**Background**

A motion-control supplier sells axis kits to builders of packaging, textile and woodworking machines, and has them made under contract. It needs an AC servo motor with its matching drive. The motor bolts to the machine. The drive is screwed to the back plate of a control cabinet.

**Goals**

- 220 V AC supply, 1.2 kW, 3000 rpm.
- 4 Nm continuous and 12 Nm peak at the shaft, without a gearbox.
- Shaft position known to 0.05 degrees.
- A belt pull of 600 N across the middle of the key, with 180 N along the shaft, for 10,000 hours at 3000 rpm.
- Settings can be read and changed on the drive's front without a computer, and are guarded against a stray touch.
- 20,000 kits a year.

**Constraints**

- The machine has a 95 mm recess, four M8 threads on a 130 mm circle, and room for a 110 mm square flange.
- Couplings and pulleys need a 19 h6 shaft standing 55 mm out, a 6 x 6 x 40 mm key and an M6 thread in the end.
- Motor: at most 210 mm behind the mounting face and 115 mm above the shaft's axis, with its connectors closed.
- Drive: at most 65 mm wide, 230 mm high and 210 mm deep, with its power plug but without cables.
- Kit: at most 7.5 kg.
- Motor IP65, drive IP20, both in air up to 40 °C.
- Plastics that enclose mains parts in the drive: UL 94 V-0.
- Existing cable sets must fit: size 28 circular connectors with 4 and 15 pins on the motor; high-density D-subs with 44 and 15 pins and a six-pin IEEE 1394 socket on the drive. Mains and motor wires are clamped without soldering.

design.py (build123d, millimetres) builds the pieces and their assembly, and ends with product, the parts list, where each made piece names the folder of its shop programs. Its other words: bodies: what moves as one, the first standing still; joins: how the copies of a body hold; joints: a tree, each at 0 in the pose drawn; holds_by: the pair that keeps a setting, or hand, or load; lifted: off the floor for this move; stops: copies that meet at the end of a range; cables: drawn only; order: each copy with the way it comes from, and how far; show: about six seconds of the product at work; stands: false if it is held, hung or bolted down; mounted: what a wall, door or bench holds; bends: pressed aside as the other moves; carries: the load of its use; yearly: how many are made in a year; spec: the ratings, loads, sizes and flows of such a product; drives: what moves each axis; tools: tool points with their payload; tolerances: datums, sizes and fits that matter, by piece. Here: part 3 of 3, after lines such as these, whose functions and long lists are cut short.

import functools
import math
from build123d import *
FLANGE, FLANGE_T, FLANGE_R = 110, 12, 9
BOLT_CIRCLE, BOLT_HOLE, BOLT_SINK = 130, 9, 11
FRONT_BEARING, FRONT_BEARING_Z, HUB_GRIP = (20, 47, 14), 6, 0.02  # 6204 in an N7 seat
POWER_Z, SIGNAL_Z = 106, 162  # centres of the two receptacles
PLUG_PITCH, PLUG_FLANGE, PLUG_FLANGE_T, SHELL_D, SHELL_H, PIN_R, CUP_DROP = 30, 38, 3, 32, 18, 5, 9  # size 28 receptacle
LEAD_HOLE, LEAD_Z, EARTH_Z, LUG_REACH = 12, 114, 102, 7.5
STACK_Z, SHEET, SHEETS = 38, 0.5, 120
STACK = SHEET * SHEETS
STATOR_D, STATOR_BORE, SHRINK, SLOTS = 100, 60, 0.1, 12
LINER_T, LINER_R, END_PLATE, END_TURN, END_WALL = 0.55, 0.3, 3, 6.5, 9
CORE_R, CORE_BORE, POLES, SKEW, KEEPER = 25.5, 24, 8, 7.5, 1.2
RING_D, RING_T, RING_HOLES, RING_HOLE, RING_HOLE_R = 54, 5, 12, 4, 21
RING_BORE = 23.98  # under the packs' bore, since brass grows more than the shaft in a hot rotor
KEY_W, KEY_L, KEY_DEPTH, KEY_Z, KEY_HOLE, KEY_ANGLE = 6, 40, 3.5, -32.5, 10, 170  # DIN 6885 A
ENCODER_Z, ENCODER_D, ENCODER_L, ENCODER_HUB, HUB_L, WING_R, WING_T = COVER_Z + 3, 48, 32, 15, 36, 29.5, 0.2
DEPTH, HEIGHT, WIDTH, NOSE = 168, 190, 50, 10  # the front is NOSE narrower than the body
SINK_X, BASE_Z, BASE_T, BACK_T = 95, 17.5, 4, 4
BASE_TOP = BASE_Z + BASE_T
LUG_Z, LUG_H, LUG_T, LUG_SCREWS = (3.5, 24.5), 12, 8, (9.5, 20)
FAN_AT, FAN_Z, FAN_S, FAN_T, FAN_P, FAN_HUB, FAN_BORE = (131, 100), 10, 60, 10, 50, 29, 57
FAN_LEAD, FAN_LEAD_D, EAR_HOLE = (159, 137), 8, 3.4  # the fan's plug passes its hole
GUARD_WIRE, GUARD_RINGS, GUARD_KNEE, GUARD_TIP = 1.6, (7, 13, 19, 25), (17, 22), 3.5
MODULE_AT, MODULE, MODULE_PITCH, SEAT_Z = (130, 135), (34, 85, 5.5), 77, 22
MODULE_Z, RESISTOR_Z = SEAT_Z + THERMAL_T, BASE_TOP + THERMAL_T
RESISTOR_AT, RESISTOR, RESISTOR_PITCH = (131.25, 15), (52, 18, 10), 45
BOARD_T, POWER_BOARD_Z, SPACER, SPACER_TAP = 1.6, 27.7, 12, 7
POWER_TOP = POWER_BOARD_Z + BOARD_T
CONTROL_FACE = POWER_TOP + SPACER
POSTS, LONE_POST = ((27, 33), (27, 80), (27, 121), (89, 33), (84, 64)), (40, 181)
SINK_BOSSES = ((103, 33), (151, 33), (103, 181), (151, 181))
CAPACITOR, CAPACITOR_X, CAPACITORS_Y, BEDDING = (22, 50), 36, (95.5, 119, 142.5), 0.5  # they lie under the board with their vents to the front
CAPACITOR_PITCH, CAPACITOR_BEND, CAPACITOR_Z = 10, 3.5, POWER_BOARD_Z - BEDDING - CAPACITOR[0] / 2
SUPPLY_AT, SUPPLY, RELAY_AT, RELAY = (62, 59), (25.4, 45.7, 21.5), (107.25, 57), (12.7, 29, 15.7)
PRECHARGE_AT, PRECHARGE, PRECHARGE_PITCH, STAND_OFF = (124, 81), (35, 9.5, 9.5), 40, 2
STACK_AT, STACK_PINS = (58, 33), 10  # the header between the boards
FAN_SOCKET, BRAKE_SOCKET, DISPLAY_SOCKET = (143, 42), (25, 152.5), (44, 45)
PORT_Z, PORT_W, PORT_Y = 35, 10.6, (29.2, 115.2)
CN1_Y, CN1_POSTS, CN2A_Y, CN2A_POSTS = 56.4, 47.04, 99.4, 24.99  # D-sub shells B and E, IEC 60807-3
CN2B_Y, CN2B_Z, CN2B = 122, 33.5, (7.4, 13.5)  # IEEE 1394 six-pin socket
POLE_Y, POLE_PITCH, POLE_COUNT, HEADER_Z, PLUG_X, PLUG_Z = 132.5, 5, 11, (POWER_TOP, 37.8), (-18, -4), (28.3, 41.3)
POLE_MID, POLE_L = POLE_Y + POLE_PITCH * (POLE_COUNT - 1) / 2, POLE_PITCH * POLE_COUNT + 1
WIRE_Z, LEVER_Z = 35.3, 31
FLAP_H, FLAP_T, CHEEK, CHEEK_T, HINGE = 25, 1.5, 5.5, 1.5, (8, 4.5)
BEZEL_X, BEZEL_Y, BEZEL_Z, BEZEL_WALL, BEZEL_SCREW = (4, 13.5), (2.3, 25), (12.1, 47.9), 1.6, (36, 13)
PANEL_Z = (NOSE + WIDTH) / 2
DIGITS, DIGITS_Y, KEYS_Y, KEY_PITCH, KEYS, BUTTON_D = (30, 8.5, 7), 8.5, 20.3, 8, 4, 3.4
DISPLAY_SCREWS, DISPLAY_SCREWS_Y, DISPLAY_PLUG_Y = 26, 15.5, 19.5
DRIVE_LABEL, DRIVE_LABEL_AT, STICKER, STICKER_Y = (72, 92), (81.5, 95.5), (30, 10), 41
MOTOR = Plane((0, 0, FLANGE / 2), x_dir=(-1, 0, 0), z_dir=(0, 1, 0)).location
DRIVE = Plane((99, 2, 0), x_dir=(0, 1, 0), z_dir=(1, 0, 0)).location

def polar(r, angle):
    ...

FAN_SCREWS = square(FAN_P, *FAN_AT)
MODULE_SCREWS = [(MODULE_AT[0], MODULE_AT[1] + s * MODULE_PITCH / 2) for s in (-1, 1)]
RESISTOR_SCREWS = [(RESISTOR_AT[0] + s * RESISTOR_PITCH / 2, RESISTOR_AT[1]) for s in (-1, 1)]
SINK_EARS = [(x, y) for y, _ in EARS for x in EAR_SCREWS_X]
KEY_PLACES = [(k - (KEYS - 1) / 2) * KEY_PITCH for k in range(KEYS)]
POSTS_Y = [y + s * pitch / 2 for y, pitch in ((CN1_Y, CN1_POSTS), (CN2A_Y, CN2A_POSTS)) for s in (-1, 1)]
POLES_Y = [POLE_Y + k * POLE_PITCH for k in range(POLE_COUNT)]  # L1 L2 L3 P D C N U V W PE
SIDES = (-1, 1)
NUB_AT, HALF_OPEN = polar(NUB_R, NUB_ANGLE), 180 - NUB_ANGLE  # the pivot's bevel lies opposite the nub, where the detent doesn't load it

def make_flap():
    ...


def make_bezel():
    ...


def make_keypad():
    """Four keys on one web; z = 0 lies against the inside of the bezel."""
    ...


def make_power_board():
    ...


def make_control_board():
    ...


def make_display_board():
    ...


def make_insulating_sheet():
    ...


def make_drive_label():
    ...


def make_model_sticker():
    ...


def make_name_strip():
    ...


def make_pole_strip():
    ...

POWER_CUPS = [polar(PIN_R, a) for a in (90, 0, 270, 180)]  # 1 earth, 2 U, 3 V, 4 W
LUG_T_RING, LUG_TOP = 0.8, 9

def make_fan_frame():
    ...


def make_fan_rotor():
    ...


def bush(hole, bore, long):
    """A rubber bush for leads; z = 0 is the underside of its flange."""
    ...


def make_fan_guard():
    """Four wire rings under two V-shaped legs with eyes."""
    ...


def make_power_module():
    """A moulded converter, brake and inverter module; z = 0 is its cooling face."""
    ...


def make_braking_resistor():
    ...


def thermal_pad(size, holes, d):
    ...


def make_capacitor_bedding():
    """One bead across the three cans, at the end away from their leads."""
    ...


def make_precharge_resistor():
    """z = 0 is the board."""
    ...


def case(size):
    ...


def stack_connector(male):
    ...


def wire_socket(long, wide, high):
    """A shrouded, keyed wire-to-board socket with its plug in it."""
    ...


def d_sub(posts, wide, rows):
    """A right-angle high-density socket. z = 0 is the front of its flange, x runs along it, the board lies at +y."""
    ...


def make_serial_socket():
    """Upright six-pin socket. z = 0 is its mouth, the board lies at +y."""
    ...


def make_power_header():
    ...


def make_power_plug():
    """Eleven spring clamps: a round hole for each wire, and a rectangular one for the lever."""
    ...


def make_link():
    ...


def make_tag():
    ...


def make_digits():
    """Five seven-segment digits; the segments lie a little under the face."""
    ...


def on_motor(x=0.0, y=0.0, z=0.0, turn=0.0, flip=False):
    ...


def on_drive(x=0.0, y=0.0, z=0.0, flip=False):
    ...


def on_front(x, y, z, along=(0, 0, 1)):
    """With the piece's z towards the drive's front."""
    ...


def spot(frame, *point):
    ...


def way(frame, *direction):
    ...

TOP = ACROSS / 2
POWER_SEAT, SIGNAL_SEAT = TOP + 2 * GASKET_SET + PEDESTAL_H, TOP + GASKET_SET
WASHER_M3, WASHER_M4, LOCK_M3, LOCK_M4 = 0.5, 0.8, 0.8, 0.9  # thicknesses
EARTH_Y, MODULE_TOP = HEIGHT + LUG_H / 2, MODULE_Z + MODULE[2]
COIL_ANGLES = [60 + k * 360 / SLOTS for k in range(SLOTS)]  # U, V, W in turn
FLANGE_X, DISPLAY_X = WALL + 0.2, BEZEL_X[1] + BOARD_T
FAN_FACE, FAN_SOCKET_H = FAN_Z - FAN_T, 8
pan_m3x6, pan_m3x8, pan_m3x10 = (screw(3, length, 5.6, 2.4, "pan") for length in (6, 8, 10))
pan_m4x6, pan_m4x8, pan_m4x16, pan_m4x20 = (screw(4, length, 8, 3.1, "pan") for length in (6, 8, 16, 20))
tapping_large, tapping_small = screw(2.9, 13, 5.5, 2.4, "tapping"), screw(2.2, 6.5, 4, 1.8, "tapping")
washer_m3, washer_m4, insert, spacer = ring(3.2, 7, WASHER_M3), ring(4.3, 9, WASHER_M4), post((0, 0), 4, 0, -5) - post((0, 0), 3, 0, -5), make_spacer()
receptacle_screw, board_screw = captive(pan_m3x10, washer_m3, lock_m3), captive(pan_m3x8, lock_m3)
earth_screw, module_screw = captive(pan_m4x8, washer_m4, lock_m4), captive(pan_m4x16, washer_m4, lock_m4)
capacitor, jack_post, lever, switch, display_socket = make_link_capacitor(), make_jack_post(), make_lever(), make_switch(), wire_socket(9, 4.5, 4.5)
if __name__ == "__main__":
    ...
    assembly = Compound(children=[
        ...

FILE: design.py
        *[on_front(SINK_X, EARTH_Y, z) * earth_screw for z in LUG_SCREWS],  # Earth screw
        on_drive(*FAN_AT, FAN_Z, flip=True) * make_fan_frame(),  # Fan frame-1
        on_drive(*FAN_AT, FAN_Z, flip=True) * make_fan_rotor(),  # Fan rotor-1
        on_drive(*FAN_AT, FAN_FACE, flip=True) * make_fan_guard(),  # Fan guard-1
        *[on_drive(*at, FAN_FACE - GUARD_WIRE, flip=True) * pan_m4x20 for at in FAN_SCREWS],  # Fan screw
        on_drive(*FAN_LEAD, BASE_TOP) * bush(FAN_LEAD_D, 2.6, BASE_T + 0.5),  # Fan lead bush-1
        on_drive(*RESISTOR_AT, BASE_TOP) * thermal_pad(RESISTOR, [(s * RESISTOR_PITCH / 2, 0) for s in SIDES], 3.4),  # Resistor pad-1
        on_drive(*RESISTOR_AT, RESISTOR_Z) * make_braking_resistor(),  # Braking resistor-1
        *[on_drive(*at, RESISTOR_Z + 2) * pan_m3x6 for at in RESISTOR_SCREWS],  # Resistor screw
        on_drive(z=BASE_TOP) * make_insulating_sheet(),  # Insulating sheet-1
        on_drive(z=POWER_BOARD_Z) * make_power_board(),  # Power board-1
        on_drive(*MODULE_AT, SEAT_Z) * thermal_pad(MODULE, [(0, s * MODULE_PITCH / 2) for s in SIDES], 4.5),  # Module pad-1
        on_drive(*MODULE_AT, MODULE_Z) * make_power_module(),  # Power module-1
        *[on_drive(*at, MODULE_TOP) * module_screw for at in MODULE_SCREWS],  # Module screw
        *[on_drive(CAPACITOR_X, y, CAPACITOR_Z) * capacitor for y in CAPACITORS_Y],  # Link capacitor
        on_drive() * make_capacitor_bedding(),  # Capacitor bedding-1
        on_drive(*SUPPLY_AT, POWER_BOARD_Z, flip=True) * case(SUPPLY),  # Auxiliary supply-1
        on_drive(*RELAY_AT, POWER_TOP) * case(RELAY),  # Precharge relay-1
        on_drive(*PRECHARGE_AT, POWER_TOP) * make_precharge_resistor(),  # Precharge resistor-1
        on_drive(0, POLE_MID, POWER_TOP) * make_power_header(),  # Power header-1
        on_drive(*STACK_AT, POWER_TOP) * stack_connector(True),  # Stack header-1
        on_drive(*FAN_SOCKET, POWER_TOP) * wire_socket(5.9, 4.5, FAN_SOCKET_H),  # Fan socket-1
        on_drive(*BRAKE_SOCKET, POWER_TOP) * wire_socket(11.8, 8.5, 13),  # Resistor socket-1
        *[on_drive(*at, POWER_TOP) * spacer for at in POSTS],  # Spacer
        *[on_drive(*at, z) * board_screw for places, z in (((LONE_POST, *SINK_BOSSES), POWER_TOP), (POSTS, CONTROL_FACE + BOARD_T)) for at in places],  # Board screw
        on_drive(z=CONTROL_FACE + BOARD_T, flip=True) * make_control_board(),  # Control board-1
        on_drive(*STACK_AT, CONTROL_FACE, flip=True) * stack_connector(False),  # Stack socket-1
        on_front(FLANGE_X, CN1_Y, PORT_Z, (0, -1, 0)) * d_sub(CN1_POSTS, 38.4, (15, 15, 14)),  # Control socket-1
        on_front(FLANGE_X, CN2A_Y, PORT_Z, (0, -1, 0)) * d_sub(CN2A_POSTS, 16.3, (5, 5, 5)),  # Encoder socket-1
        on_front(-1, CN2B_Y, CN2B_Z, (0, -1, 0)) * make_serial_socket(),  # Serial socket-1
        *[on_front(FLANGE_X, y, PORT_Z) * jack_post for y in POSTS_Y],  # Jack post
        on_drive(*DISPLAY_SOCKET, CONTROL_FACE, flip=True) * display_socket,  # Display socket-1
        DRIVE * Plane((DISPLAY_X, DISPLAY_PLUG_Y, PANEL_Z), x_dir=(0, 0, 1), z_dir=(1, 0, 0)).location * display_socket,  # Display socket-2
        on_drive() * make_bezel(),  # Bezel-1
        on_front(DISPLAY_X, 0, PANEL_Z) * make_display_board(),  # Display board-1
        on_front(BEZEL_X[1], DIGITS_Y, PANEL_Z) * make_digits(),  # Digits-1
        *[on_front(BEZEL_X[1], KEYS_Y, PANEL_Z + z) * switch for z in KEY_PLACES],  # Key switch
        on_front(BEZEL_X[0] + BEZEL_WALL, KEYS_Y, PANEL_Z) * make_keypad(),  # Keypad-1
        *[on_front(DISPLAY_X, DISPLAY_SCREWS_Y, PANEL_Z + s * DISPLAY_SCREWS / 2) * Rot(180, 0, 0) * tapping_small for s in (-1, 1)],  # Display screw
        on_drive() * make_flap(),  # Flap-1
        on_drive(0, POLE_MID) * make_power_plug(),  # Power plug-1
        *[on_drive(PLUG_X[0], y, LEVER_Z) * lever for y in POLES_Y[:2]],  # Lever
        on_drive(PLUG_X[0], sum(POLES_Y[3:5]) / 2, WIRE_Z) * make_link(),  # Link-1
        on_drive(PLUG_X[0], POLES_Y[6], WIRE_Z) * make_tag(),  # Tag-1
        on_drive(*DRIVE_LABEL_AT, WIDTH) * make_drive_label(),  # Drive label-1
        on_front(0, STICKER_Y, NOSE + STICKER[1] / 2, (0, 1, 0)) * make_model_sticker(),  # Model sticker-1
        on_front(0, 0, 0) * make_name_strip(),  # Name strip-1
        on_front(0, 0, 0) * make_pole_strip(),  # Pole strip-1
    ])


def copies(name, count, first=1):
    return [f"{name}-{k}" for k in range(first, first + count)]


def made(folder, material, finish, **more):
    return {"folder": folder, "material": material, "finish": finish, **more}


def bought(name, material, finish, grams, **more):
    return {"bought": name, "material": material, "finish": finish, "grams": grams, **more}


def thread(male, d, pitch, start, end):
    return {"male": male, "d": d, "pitch": pitch, "from": list(start), "to": list(end)}


def with_washers(d, length, grams, plain=True):
    """A pan screw with a captive spring washer, and a plain one under it (DIN 6900)."""
    pitch, under = {3: (0.5, LOCK_M3 + plain * WASHER_M3), 4: (0.7, LOCK_M4 + plain * WASHER_M4)}[d]
    name = f"pan head screw M{d} x {length} with captive spring lock washer{' and plain washer' * plain}, DIN 6900"
    return bought(name, "steel", "zinc steel", grams, threads=[thread(True, d, pitch, (0, 0, 0), (0, 0, round(under - length, 1)))])


def put(names, come=None, travel=40, **more):
    step = {"put": [names] if isinstance(names, str) else names, **more}
    return {**step, "from": come, "travel": travel} if come else step


def lead(d, finish, frame, points):
    """A cable through points of one unit; it heads from each point's forerunner to its follower, unless a heading is given."""
    at = [Vector(p[:3]) for p in points]
    heads = [Vector(p[3]) if len(p) > 3 else at[min(k + 1, len(at) - 1)] - at[max(k - 1, 0)] for k, p in enumerate(points)]
    return {"d": d, "finish": finish, "through": [["frame", spot(frame, *p), way(frame, *h.normalized())] for p, h in zip(at, heads)]}


COIL_END, PHASE_R = STACK_Z + STACK + END_PLATE + END_TURN, (35, 38, 41)
PHASE_COLOURS, LEAD_D = ("red plastic", "yellow plastic", "blue plastic"), 1.6  # 0.75 mm2 in PTFE


def coil_link(k, last):
    """From the end of coil k, round behind the end turns, to the start of coil last."""
    r, a, b = PHASE_R[k % 3], COIL_ANGLES[k] + 2, COIL_ANGLES[last] - 2
    arc = [(*polar(r, t), COIL_END + 5, (*polar(1, t + 90), 0)) for t in (a + 8, (a + b) / 2, b - 8)]
    return lead(1.2, PHASE_COLOURS[k % 3], MOTOR, [(*polar(r, a), COIL_END, (0, 0, 1)), *arc, (*polar(r, b), COIL_END, (0, 0, -1))])


def in_pedestal(*points):
    """Points given as (x, height over the housing, distance behind the receptacle's axis, heading)."""
    return [(x, TOP + high, POWER_Z + back, heading) for x, high, back, heading in points]


def phase_lead(k):
    """From the start of coil k through the bush to its cup on the power receptacle, with a loop in the pedestal to solder it by."""
    (cx, cz), s = POWER_CUPS[k + 1], 1 - k
    x, y = polar(PHASE_R[0] - 1, COIL_ANGLES[k] - 2)
    through = [(2.6 * s, TOP + rise, LEAD_Z, (0, 1, 0)) for rise in (-6, 1 if s else 3.5)]
    if s:
        loop = in_pedestal((2.6 * s, 7, 2, (0, 1, -4)), (3.7 * s, 9, -5, (s, 1, -5)), (9.5 * s, 10.3, -10, (8 * s, 1, 0)), (14.8 * s, 11, -5, (0, 1, 8)), (10 * s, 12, 0, (-8 * s, 1, 0)))
    else:
        loop = in_pedestal((-5, 9, 5, (-8, 1, -1)), (-10.2, 10.3, 10, (0, 1, 8)), (-5.1, 11.2, 15, (8, 1, 0)), (0, 12, 10, (0, 1, -8)))
    return lead(LEAD_D, PHASE_COLOURS[k], MOTOR, [(x, y, COIL_END, (0, 0, 1)), ((x + 2.6 * s) / 2, y + 7, LEAD_Z - 0.5), *through, *loop, (cx, POWER_SEAT - CUP_DROP, POWER_Z - cz, (0, 1, 0))])


def earth_lead():
    """From its lug once round the other three, so that it is the last to come taut."""
    turn = [(x, 14.7, z, (-z, 0, x)) for x, z in (polar(12.5, a) for a in range(-60, 181, 60))]
    return lead(LEAD_D, "green plastic", MOTOR, [(0, TOP + LUG_TOP, EARTH_Z - LUG_REACH, (0, 1, 0)), *in_pedestal(*turn, (-5.5, 13.3, -5.7, (1, 0, 0))), (0, POWER_SEAT - CUP_DROP, POWER_Z - PIN_R, (1, 3, 0))])


FORWARD, BACKWARD, UP, DOWN, LEFT, RIGHT = [0, -1, 0], [0, 1, 0], [0, 0, 1], [0, 0, -1], [-1, 0, 0], [1, 0, 0]
STATOR_SHEETS, ROTOR_SHEETS = copies("Stator lamination", SHEETS), copies("Rotor lamination", SHEETS)
ROTOR_PACKS = ROTOR_SHEETS[:SHEETS // 2], ROTOR_SHEETS[SHEETS // 2:]
MAGNETS, COILS, LINERS, WEDGES = copies("Magnet", 2 * POLES), copies("Coil", SLOTS), copies("Slot liner", SLOTS), copies("Slot wedge", SLOTS)
CANS = copies("Link capacitor", len(CAPACITORS_Y))
UNDER_PARTS = ["Power module-1", *CANS, "Auxiliary supply-1"]
TOP_PARTS = ["Precharge relay-1", "Precharge resistor-1", "Power header-1", "Stack header-1", "Fan socket-1", "Resistor socket-1"]
CONTROL_PARTS = ["Control socket-1", "Encoder socket-1", "Serial socket-1", "Stack socket-1", "Display socket-1"]
DISPLAY_PARTS = ["Digits-1", *copies("Key switch", KEYS), "Display socket-2"]
ENCODER = "incremental optical encoder 48, hollow shaft 9, 2500 lines with index and commutation tracks, 5 V"
FAN = "axial fan 60 x 60 x 10 with brushless motor, 12 V 1.6 W, 26 m3/h"
CASTING, SHELL_PLASTIC, LAMINATION = "aluminium A380", "PC-ABS V0", "electrical steel M400-50A"

product = {
    "name": "AC servo motor and drive kit, 110 frame, 4 N m, 3000 rpm",
    "yearly": 20000,
    "pieces": {
        "Housing": made("housing", "aluminium 6063-T6", "black paint"),
        "Front shield": made("front_shield", CASTING, "black paint"),
        "Rear shield": made("rear_shield", CASTING, "black paint"),
        "Encoder cover": made("encoder_cover", CASTING, "black paint"),
        "Pedestal": made("pedestal", CASTING, "black paint"),
        "Stator lamination": made("stator_lamination", LAMINATION, "steel"),
        "Rotor lamination": made("rotor_lamination", LAMINATION, "steel"),
        "End insulator": made("end_insulator", "PA6-GF30 V0", "#d8cf9a plastic"),
        "Slot liner": made("slot_liner", "PET", "white plastic", flexible=True),
        "Slot wedge": made("slot_wedge", "PET", "white plastic"),
        "Shaft": made("shaft", "steel C45", "bright steel"),
        "Balance ring": made("balance_ring", "brass C360", "brass"),
        "Gasket": made("gasket", "rubber NBR", "black rubber"),
        "Cap": made("cap", "rubber NBR", "black rubber"),
        "Motor label": made("motor_label", "PET", "#d5d8dc plastic"),
        "Heat sink": made("heat_sink", CASTING, "aluminium"),
        "Stepped cover": made("stepped_cover", SHELL_PLASTIC, "#1d1d20 plastic"),
        "Vented cover": made("vented_cover", SHELL_PLASTIC, "#1d1d20 plastic"),
        "Bezel": made("bezel", SHELL_PLASTIC, "#1d1d20 plastic"),
        "Flap": made("flap", "PC", "#141416 plastic", flexible=True),
        "Keypad": made("keypad", "silicone", "grey rubber"),
        "Power board": made("power_board", "FR4", "green plastic"),
        "Control board": made("control_board", "FR4", "green plastic"),
        "Display board": made("display_board", "FR4", "green plastic"),

        "Insulating sheet": made("insulating_sheet", "PC V0", "black plastic"),
        "Drive label": made("drive_label", "PET", "#b9c0c6 plastic"),
        "Model sticker": made("model_sticker", "PET", "white plastic"),
        "Name strip": made("name_strip", "PET", "#0a5fa8 plastic"),
        "Pole strip": made("pole_strip", "PET", "#0a5fa8 plastic"),
        "Coil": bought("enamelled copper wire 0.9, class F, 40 turns", "copper", "copper", 38),
        "Magnet": bought("NdFeB N38SH arc magnet 19 x 3.5 x 30", "neodymium", "nickel", 12),
        "Magnet wrap": bought("resin-impregnated glass fibre banding tape", "glass fibre", "#d9d2a8 plastic", 5),
        "Key": bought("parallel key DIN6885 A 6 x 6 x 40 with jacking hole", "steel C45", "bright steel", 11),
        "Front bearing inner": {"bought": "BEARING 6204"},  # both bearings are 2RZ C3: sealed, greased for life, and with play for their pressed rings
        "Front bearing outer": {"bought": "BEARING 6204"},
        "Rear bearing inner": {"bought": "BEARING 6203"},
        "Rear bearing outer": {"bought": "BEARING 6203"},
        "Bore circlip": bought("bore circlip DIN 472 47 x 1.75, groove 49.5 x 1.85", "spring steel", "blackened spring steel", 6.5, flexible=True),
        "Shaft circlip": bought("shaft circlip DIN 471 20 x 1.2, groove 19 x 1.3", "spring steel", "blackened spring steel", 1.3, flexible=True),
        "Wave washer": bought("wave spring washer for bearing 6203, 39.6 x 33.2 x 0.5, 70 N", "spring steel", "bright steel", 1.4, flexible=True),
        "Shaft seal": bought("rotary shaft seal 20 x 40 x 7, type AS, nbr", "rubber", "black rubber", 13),
        "Front O-ring": {"bought": "ORING 98x1.5"},
        "Rear O-ring": {"bought": "ORING 96x1.5"},
        "Cover O-ring": {"bought": "ORING 76x1.5"},
        "Encoder body": bought(ENCODER, "aluminium", "dark grey plastic", 105),
        "Encoder hub": bought(ENCODER, "stainless steel 303", "bright steel", 38),
        "Power receptacle": bought("size 28 circular flange receptacle, 4 pins, 500 V 25 A", "aluminium", "black paint", 42),
        "Signal receptacle": bought("size 28 circular flange receptacle, 15 pins, 5 A", "aluminium", "black paint", 42),
        "Earth lug": bought("right-angle crimp ring terminal M4, 0.5 to 1.5 mm2", "copper", "tin", 1),
        "Motor lead bush": bought("flanged rubber grommet bush 12 x 9", "rubber", "black rubber", 0.4),
        "Stator pin": {"bought": "ISO2338 4x6"},
        # the motor's screws that have no lock washer, and the fan's, are set with thread locker, which is no piece or join here
        "Front screw": {"bought": "ISO4762 M5x20", "finish": "zinc steel"},
        "Rear screw": {"bought": "ISO4762 M5x25", "finish": "zinc steel"},
        "Cover screw": {"bought": "ISO4762 M4x10", "finish": "zinc steel"},
        "Hub screw": {"bought": "ISO4762 M4x30"},
        "Wing screw": {"bought": "ISO7045 M3x6"},
        "Receptacle screw": with_washers(3, 10, 1),
        "Pedestal screw": {"bought": "ISO4762 M4x10", "finish": "zinc steel"},
        "Motor earth screw": with_washers(4, 6, 1.7, plain=False),
        "Side screw": bought("countersunk screw ISO 7046 M3 x 8", "steel", "zinc steel", 0.5, threads=[thread(True, 3, 0.5, (0, 0, -1.4), (0, 0, -8))]),
        "Shell screw": {"bought": "TAPPING 2.9x13"},
        "Bezel screw": {"bought": "TAPPING 2.9x9.5"},
        "Display screw": {"bought": "TAPPING 2.2x6.5"},
        "Insert": {"bought": "INSERT M3x5"},
        "Earth screw": with_washers(4, 8, 2.2),
        "Fan screw": {"bought": "ISO7045 M4x20"},
        "Resistor screw": {"bought": "ISO7045 M3x6"},
        "Module screw": with_washers(4, 16, 2.8),
        "Board screw": with_washers(3, 8, 0.8, plain=False),
        "Spacer": bought("male-female hexagon standoff M3 x 12 + 6, 5.5 across flats, brass", "brass", "brass", 2.7,
                         threads=[thread(True, 3, 0.5, (0, 0, -0.75), (0, 0, -6)), thread(False, 3, 0.5, (0, 0, SPACER), (0, 0, SPACER - SPACER_TAP))]),
        "Fan frame": bought(FAN, "pbt, glass-filled", "black plastic", 16),
        "Fan rotor": bought(FAN, "pbt, glass-filled", "black plastic", 11),
        "Fan guard": bought("wire finger guard for a 60 fan", "steel", "chrome", 9),
        "Fan lead bush": bought("flanged rubber grommet bush 8 x 2.6, slit", "rubber", "black rubber", 0.3),
        "Braking resistor": bought("aluminium-cased braking resistor 50 ohm 40 W with thermal fuse", "aluminium", "aluminium", 30),
        "Power module": bought("converter-brake-inverter power module 600 V 30 A with gate drivers and temperature output", "epoxy", "black plastic", 40),
        "Module pad": bought("self-adhesive phase-change thermal pad 34 x 85 x 0.1, 3 W/mK", "silicone", "grey rubber", 0.7),
        "Resistor pad": bought("self-adhesive phase-change thermal pad 52 x 18 x 0.1, 3 W/mK", "silicone", "grey rubber", 0.2),
        "Link capacitor": bought("electrolytic capacitor 390 uF 400 V 105 C, 22 x 50, leads bent for lying, ripple 3 A at 60 C", "aluminium", "black plastic", 28),
        "Capacitor bedding": bought("neutral-cure silicone adhesive, UL 94 V-0, one bead", "silicone", "white rubber", 1.5),
        "Auxiliary supply": bought("board-mount power supply IRM-10-12, 12 V 10 W", "plastic", "black plastic", 40),
        "Precharge relay": bought("board relay HF158F, coil 12 V, 20 A 277 V, 10 mm from coil to contact", "plastic", "black plastic", 12),
        "Precharge resistor": bought("flameproof cement resistor 47 ohm 7 W with built-in thermal fuse 145 C", "ceramic", "white plastic", 7),
        "Power header": bought("right-angle terminal header, 11 poles at 5.0, 320 V 15 A", "PA6-GF30 V0", "black plastic", 6),
        "Power plug": bought("spring-clamp terminal plug, 11 poles at 5.0, 320 V 15 A", "PA6-GF30 V0", "#222224 plastic", 19),
        "Lever": bought("opening lever for the spring-clamp plug", "PA6-GF30", "white plastic", 0.4),
        "Link": bought("insulated two-pole jumper at 5.0, 15 A", "copper", "light grey plastic", 1),
        "Tag": bought("blanking pin with warning flag", "PA6", "yellow plastic", 0.1),
        "Stack header": bought("board-stacking header, 2 x 10 at 2.54", "plastic", "black plastic", 1.4),
        "Stack socket": bought("board-stacking socket, 2 x 10 at 2.54", "plastic", "black plastic", 1.8),
        "Fan socket": bought("PH wire-to-board connector, 2 poles, with plug", "PA6", "white plastic", 0.3),
        "Resistor socket": bought("VH wire-to-board connector, 2 poles at 7.92, 10 A, with plug", "PA6", "white plastic", 1.5),
        "Display socket": bought("SH wire-to-board connector, 7 poles, with plug", "PA6", "white plastic", 0.3),
        "Control socket": bought("D-sub HD 44-pin socket, right angle", "steel", "nickel", 16, inside="black plastic",
                                 threads=[thread(False, 2.85, 0.635, (s * CN1_POSTS / 2, 0, 0), (s * CN1_POSTS / 2, 0, -6)) for s in (-1, 1)]),
        "Encoder socket": bought("D-sub HD 15-pin socket, right angle", "steel", "nickel", 9, inside="black plastic",
                                 threads=[thread(False, 2.85, 0.635, (s * CN2A_POSTS / 2, 0, 0), (s * CN2A_POSTS / 2, 0, -6)) for s in (-1, 1)]),
        "Serial socket": bought("IEEE 1394 six-pin socket, upright", "steel", "nickel", 3, inside="black plastic"),
        "Jack post": bought("D-sub jack post 4-40 UNC", "brass", "nickel", 1, threads=[thread(True, 2.85, 0.635, (0, 0, 0), (0, 0, -5))]),
        "Digits": bought("five-digit seven-segment LED display, 0.25 inch, common cathode", "plastic", "#3a0d0d plastic", 2),
        "Key switch": bought("tact switch B3U-1000P", "plastic", "black plastic", 0.05),
    },
    "bodies": {
        "frame": ["Housing-1"],
        "rotor": ["Shaft-1", "Key-1", *ROTOR_SHEETS, *MAGNETS, "Magnet wrap-1", *copies("Balance ring", 2), "Front bearing inner-1", "Rear bearing inner-1", "Shaft circlip-1", "Encoder hub-1", "Hub screw-1"],
        "fan": ["Fan rotor-1"],
        "flap": ["Flap-1"],
    },
    "joins": [
        *[[a, b, "glue"] for pack in (STATOR_SHEETS, *ROTOR_PACKS) for a, b in zip(pack, pack[1:])],  # bonding varnish
        *[[sheet, "Housing-1", "press"] for sheet in STATOR_SHEETS],  # the housing is heated and shrinks onto the stack
        ["Stator pin-1", "Housing-1", "press"], ["Motor lead bush-1", "Housing-1", "press"],
        ["End insulator-1", STATOR_SHEETS[0], "glue"], ["End insulator-2", STATOR_SHEETS[-1], "glue"],  # impregnating varnish, as on liners and coils
        *[[liner, "End insulator-1", "glue"] for liner in LINERS],
        *[[coil, "End insulator-1", "glue"] for coil in COILS],
        *[[wedge, liner, "glue"] for wedge, liner in zip(WEDGES, LINERS)],
        *[[name, "Shaft-1", "press"] for name in (*ROTOR_SHEETS, *copies("Balance ring", 2), "Front bearing inner-1", "Rear bearing inner-1")],
        ["Key-1", "Shaft-1", "press"],  # tapped into an N9 keyway, and drawn size on size
        *[[name, ROTOR_PACKS[k // POLES][SHEETS // 4], "glue"] for k, name in enumerate(MAGNETS)],
        ["Magnet wrap-1", "Magnet-1", "glue"],
        ["Front bearing outer-1", "Front shield-1", "press"],
        ["Shaft seal-1", "Front shield-1", "press"],  # its rubber case is sold 0.2 over the bore, and drawn size on size
        ["Cap-1", "Power receptacle-1", "press"], ["Cap-2", "Signal receptacle-1", "press"],
        ["Motor label-1", "Housing-1", "glue"],
        *[[name, "Stepped cover-1", "press"] for name in copies("Insert", len(POSTS) + 1)],  # knurled, and melted in
        ["Vented cover-1", "Stepped cover-1", "snap"],  # the barbs hold it down; it slides off forward once the plugs and the side screw are out and the flap is unsnapped
        *[[name, "Heat sink-1", "glue"] for name in ("Insulating sheet-1", "Module pad-1", "Resistor pad-1")], ["Fan lead bush-1", "Heat sink-1", "press"],
        *[[name, "Power board-1", "solder"] for name in UNDER_PARTS + TOP_PARTS],
        *[["Capacitor bedding-1", name, "glue"] for name in ("Power board-1", *CANS)],
        *[[name, "Control board-1", "solder"] for name in CONTROL_PARTS],
        *[[name, "Display board-1", "solder"] for name in DISPLAY_PARTS],
        ["Power plug-1", "Power header-1", "press"],  # plug, levers, link and tag are pushed in by hand and held by the plug's springs
        *[[name, "Power plug-1", "press"] for name in ("Lever-1", "Lever-2", "Link-1", "Tag-1")],
        ["Drive label-1", "Vented cover-1", "glue"], ["Pole strip-1", "Vented cover-1", "glue"], ["Model sticker-1", "Stepped cover-1", "glue"], ["Name strip-1", "Stepped cover-1", "glue"],
    ],
    "tolerances": {  # the stator's shrink fit and the rotor's press fits keep their grip in a hot motor
        "Housing": {"features": [{"at": [STATOR_D / 2, 0, STACK_Z + STACK / 2 - FLANGE_T], "size": [-0.022, 0]}]},
        "Stator lamination": {"features": [{"at": [(STATOR_D + SHRINK) / 2, 0, SHEET / 2], "size": [-0.01, 0.09]}]},
        "Rotor lamination": {"features": [{"at": [-CORE_BORE / 2, 0, SHEET / 2], "size": [-0.035, 0.025]}]},
        "Balance ring": {"features": [{"at": [RING_BORE / 2, 0, RING_T / 2], "size": "H7"}]},
    },
    "joints": [
        {"name": "shaft", "type": "hinge", "on": "frame", "moves": "rotor", "at": spot(MOTOR, 0, 0, FRONT_BEARING_Z), "axis": FORWARD},
        {"name": "fan", "type": "hinge", "on": "frame", "moves": "fan", "at": spot(DRIVE, *FAN_AT, FAN_Z), "axis": LEFT},
        {"name": "flap", "type": "hinge", "on": "frame", "moves": "flap", "at": spot(DRIVE, *HINGE, PANEL_Z), "axis": RIGHT, "range": [0, 90], "holds_by": ["Flap-1", "Bezel-1"], "lifted": True},
    ],
    "stops": [{"joint": "flap", "at": 90, "between": ["Flap-1", "Stepped cover-1"]}],  # the cheeks' heels meet both covers' edges
    "bends": [["Flap-1", "Bezel-1"]],  # the nubs spread the cheeks on their way from the dimples (shut) to the bezel's edge (open)
    # 4 coils of 40 turns a phase give 54 V per 1000 rpm; with the magnets at 80 C, 4.2 N m at 5 A and 12.2 N m at 15 A
    "drives": [
        {"joint": "shaft", "by": ["Coil-1", "Magnet-1"], "rated": 4, "peak": 12, "speed": 18000, "brake": False},
        {"joint": "fan", "by": ["Fan frame-1", "Fan rotor-1"], "rated": 0.001, "peak": 0.002, "speed": 25200, "brake": False},
    ],
    "tools": [{"on": "Shaft-1", "at": spot(MOTOR, 0, 0, KEY_Z), "payload_kg": 60}],
    # Mains: 220 V AC at L1, L2, L3 of the power plug, 6.2 A, through an outside breaker and contactor and three ceramic fuses T10AH (1500 A) on the power board.
    # Earth: from the heat sink's two screws, by the board to PE of the power plug, and by pin 1 of the four-pin receptacle to a screw of its own in the housing.
    #   Through one spacer it reaches the control board: the shells of the three signal sockets, and at one point the control ground.
    # Link: 310 V from the module's rectifier, through the fused precharge resistor and its 20 A relay, on 3 x 390 uF; 2.1 A of ripple in each at rated load.
    # Motor: U, V, W from the module, 5 A rated, 15 A peak, by the power plug and the customer's cable to the four-pin receptacle; two Hall sensors measure it.
    # Braking resistor: 7.6 A at 380 V, in pulses from the module's chopper, through the P-D link and its two leads. The motor has no brake.
    # 12 V, 0.85 A from the auxiliary supply: fan (its two leads), relay, control board.
    # 15 V, 68 mA from a converter with reinforced insulation: gate drivers, and 5 V for their optocouplers. The module's own sensor trips the fault line at 105 C.
    # 5 V, 0.5 A on the control board: encoder (CN2A, the customer's cable, the fifteen-pin receptacle and its lead). 3.3 V: logic, and the display (its lead).
    # CN2B: the RS-485 pair of a serial encoder, behind a TVS array.
    # CN1, by optocouplers: pulse and direction at 5 or 24 V, eight inputs of 24 V, four outputs of 50 mA.
    # Stop: the stop button opens the enable input at CN1, which blocks the gate signals, and drops the outside contactor.
    "cables": [
        *[coil_link(k, k + 3) for k in range(SLOTS - 3)],
        *[lead(1.2, "black plastic", MOTOR, [(*polar(33, COIL_ANGLES[k] + 3), COIL_END, (0, 0, 1)), (*polar(33, COIL_ANGLES[k] + 18), COIL_END + 8), (*polar(33, COIL_ANGLES[k + 1] + 3), COIL_END, (0, 0, -1))])
          for k in (SLOTS - 3, SLOTS - 2)],  # star point
        *[phase_lead(k) for k in range(3)],
        earth_lead(),
        lead(4, "grey plastic", MOTOR, [(5, ENCODER_D / 2, SIGNAL_Z, (1, 0, 0)), *[(*polar(31, a), SIGNAL_Z, (*polar(1, a - 90), 0)) for a in range(30, -211, -60)], (-13, 28.5, SIGNAL_Z, (5, 3, 0)),
                                        (0, SIGNAL_SEAT - CUP_DROP, SIGNAL_Z, (0, 1, 0))]),  # one turn round the encoder lets the cover come off
        *[lead(1.2, colour, DRIVE, [(FAN_AT[0] + FAN_P / 2, FAN_AT[1] + FAN_S / 2, FAN_Z / 2 - 2 * dx, (0, 1, 0)), (FAN_LEAD[0] + dx, FAN_LEAD[1], 15, (0, 0, 1)), (FAN_LEAD[0] + dx, FAN_LEAD[1], 32, (0, 0, 1)),
                                    (153 + dx, 120, 42), (150 + dx, 60, 44), (FAN_SOCKET[0] + 1.5 * dx, FAN_SOCKET[1], POWER_TOP + FAN_SOCKET_H, (0, 0, -1))])
          for dx, colour in ((-0.65, "red plastic"), (0.65, "black plastic"))],
        *[lead(1.6, "white plastic", DRIVE, [(RESISTOR_AT[0] + dx, RESISTOR_AT[1], RESISTOR_Z + RESISTOR[2], (0, 0, 1)), (127 + dx, 33, 42, (-1, 4, 1)), (122 + dx / 4, 64, 45, (0, 1, 0)),
                                             (120 + dx / 4, 130, 45, (0, 1, 0)), (90, 152 + dx / 2, 45, (-1, 0, 0)), (45, BRAKE_SOCKET[1] - dx / 2, 46.3, (-1, 0, 0)),
                                             (BRAKE_SOCKET[0] + dx, BRAKE_SOCKET[1] - dx / 2, POWER_TOP + 13, (-1, 0, -1))]) for dx in (-4, 4)],
        *[lead(0.8, "grey plastic", DRIVE, [(DISPLAY_X + 4.5, DISPLAY_PLUG_Y, PANEL_Z + k, (1, 0, 0)), (34 + 0.8 * k, 24, 33 + 0.6 * k), (DISPLAY_SOCKET[0] - 5 + k, 36, 33.5),
                                            (DISPLAY_SOCKET[0] + k, DISPLAY_SOCKET[1], CONTROL_FACE - 4.5, (0, 0, 1))]) for k in range(-3, 4)],  # the display's seven cores
    ],
    "order": [
        {"group": "stator", "steps": [
            put(STATOR_SHEETS[0]), *[put(sheet, BACKWARD, 5) for sheet in STATOR_SHEETS[1:]],
            put("End insulator-1", FORWARD, 15), put("End insulator-2", BACKWARD, 15), put(LINERS, BACKWARD, 80), put(COILS, in_place="wound"), put(WEDGES, FORWARD, 85)]},
        *[{"group": f"pack {k + 1}", "steps": [put(pack[0]), *[put(sheet, BACKWARD, 5) for sheet in pack[1:]], put(MAGNETS[k * POLES:(k + 1) * POLES], BACKWARD, 35)]} for k, pack in enumerate(ROTOR_PACKS)],
        {"group": "rotor", "steps": [
            put("Shaft-1"), *[put(name, BACKWARD, 130) for name in ("Balance ring-1", "@pack 1", "@pack 2")],
            put("Balance ring-2", BACKWARD, 65), put("Magnet wrap-1", in_place="wound"), put(["Rear bearing inner-1", "Rear bearing outer-1"], BACKWARD, 45)]},
        {"group": "front end", "steps": [
            put("Front shield-1"), put(["Front bearing inner-1", "Front bearing outer-1"], BACKWARD), put("Bore circlip-1", BACKWARD), put("Front O-ring-1", BACKWARD),
            put("@rotor", BACKWARD, 90), put("Shaft circlip-1", FORWARD, 70), put("Shaft seal-1", FORWARD, 70), put("Key-1", way(on_motor(turn=KEY_ANGLE), 1, 0, 0), 15)]},
        {"group": "rear end", "steps": [put("Rear shield-1"), put("Wave washer-1", FORWARD), put("Rear O-ring-1", FORWARD), put("Cover O-ring-1", BACKWARD)]},
        put("Housing-1"), put("Stator pin-1", UP, 15), put("@stator", FORWARD, 105),  # the housing is hot, and the stack's notch runs onto the pin
        put("Motor lead bush-1", UP, 15), put("@front end", FORWARD, 160), put(copies("Front screw", 4), FORWARD),
        put("@rear end", BACKWARD, 50), put(copies("Rear screw", 4), BACKWARD),
        # Phasing: 3 A of direct current from U to V and W holds the rotor on a pole. The hub is turned by its flats to the edge of track U,
        # and held there while its screw is tightened; the body is then trimmed in the slots of its wings.
        put(["Encoder body-1", "Encoder hub-1"], BACKWARD), put("Hub screw-1", BACKWARD), put(copies("Wing screw", 2), BACKWARD, 45),
        put("Encoder cover-1", BACKWARD, 50), put(copies("Cover screw", 4), BACKWARD, 60),
        put("Earth lug-1", UP), put("Motor earth screw-1", UP), put(["Gasket-1", "Gasket-3"], UP), put("Pedestal-1", UP), put(copies("Pedestal screw", 2), UP), put("Gasket-2", UP),
        put(["Power receptacle-1", "Signal receptacle-1"], UP), put(copies("Receptacle screw", 8), UP, 60),
        put(copies("Cap", 2), UP), put("Motor label-1", UP),
        {"group": "power stage", "steps": [
            put("Power board-1"), put(TOP_PARTS, RIGHT), put(UNDER_PARTS, LEFT), put("Capacitor bedding-1", in_place="poured")]},
        {"group": "controller", "steps": [put("Control board-1"), put(CONTROL_PARTS, LEFT), put(copies("Jack post", 4), FORWARD)]},
        {"group": "display card", "steps": [put("Display board-1"), put(DISPLAY_PARTS[:-1], FORWARD), put(DISPLAY_PARTS[-1], BACKWARD)]},
        {"group": "display", "steps": [put("Bezel-1"), put("Keypad-1", BACKWARD), put("@display card", BACKWARD), put(copies("Display screw", 2), BACKWARD)]},
        {"group": "shell", "steps": [put("Stepped cover-1"), put(copies("Insert", len(POSTS) + 1), RIGHT)]},
        {"group": "drive", "steps": [
            put("Heat sink-1"), put(["Fan frame-1", "Fan rotor-1"], LEFT), put("Fan guard-1", LEFT), put(copies("Fan screw", 4), LEFT), put("Fan lead bush-1", RIGHT),
            put(["Module pad-1", "Resistor pad-1"], RIGHT), put("Braking resistor-1", RIGHT), put(copies("Resistor screw", 2), RIGHT), put("Insulating sheet-1", RIGHT),
            put("@shell", LEFT, 50), put(copies("Shell screw", len(SINK_EARS)), RIGHT), put("@display", RIGHT, 45), put("Bezel screw-1", RIGHT),
            put("@power stage", RIGHT, 55), put(copies("Module screw", 2), RIGHT), put(copies("Board screw", 5) + copies("Spacer", len(POSTS)), RIGHT),
            put("@controller", RIGHT), put(copies("Board screw", len(POSTS), 6), RIGHT),
            put("Vented cover-1", FORWARD, 180), put("Side screw-1", RIGHT), put("Flap-1", FORWARD, 20, turn={"at": spot(DRIVE, *HINGE, PANEL_Z), "axis": RIGHT, "angle": HALF_OPEN}),
            put(["Name strip-1", "Pole strip-1", "Model sticker-1"], FORWARD), put("Drive label-1", RIGHT),
            put("Power plug-1", FORWARD), put(["Lever-1", "Lever-2", "Link-1", "Tag-1"], FORWARD),
            put(copies("Earth screw", 2), FORWARD, 15)]},
        put("@drive", RIGHT, 60),
    ],
    "show": [
        {"move": {"shaft": 180, "fan": 360}, "seconds": 1.2},
        {"move": {"shaft": -90, "fan": 720}, "seconds": 1.2},
        {"move": {"shaft": 1440, "fan": 2160}, "seconds": 3.6, "steady": True},
    ],
    "carries": [{"on": ["Shaft-1"], "newtons": 600}],
    "stands": False,
    "mounted": ["Front shield-1", "Heat sink-1"],  # the motor is bolted to its machine, the drive to a cabinet's back plate
    "spec": {
        "grams": 6800,
        "mates": [["Front shield-1", f"PCD {BOLT_CIRCLE}"]],
        "volts": 220, "watts": 1200,
        "loads": [{"joint": "shaft", "newton_metres": 12}],
    },
}
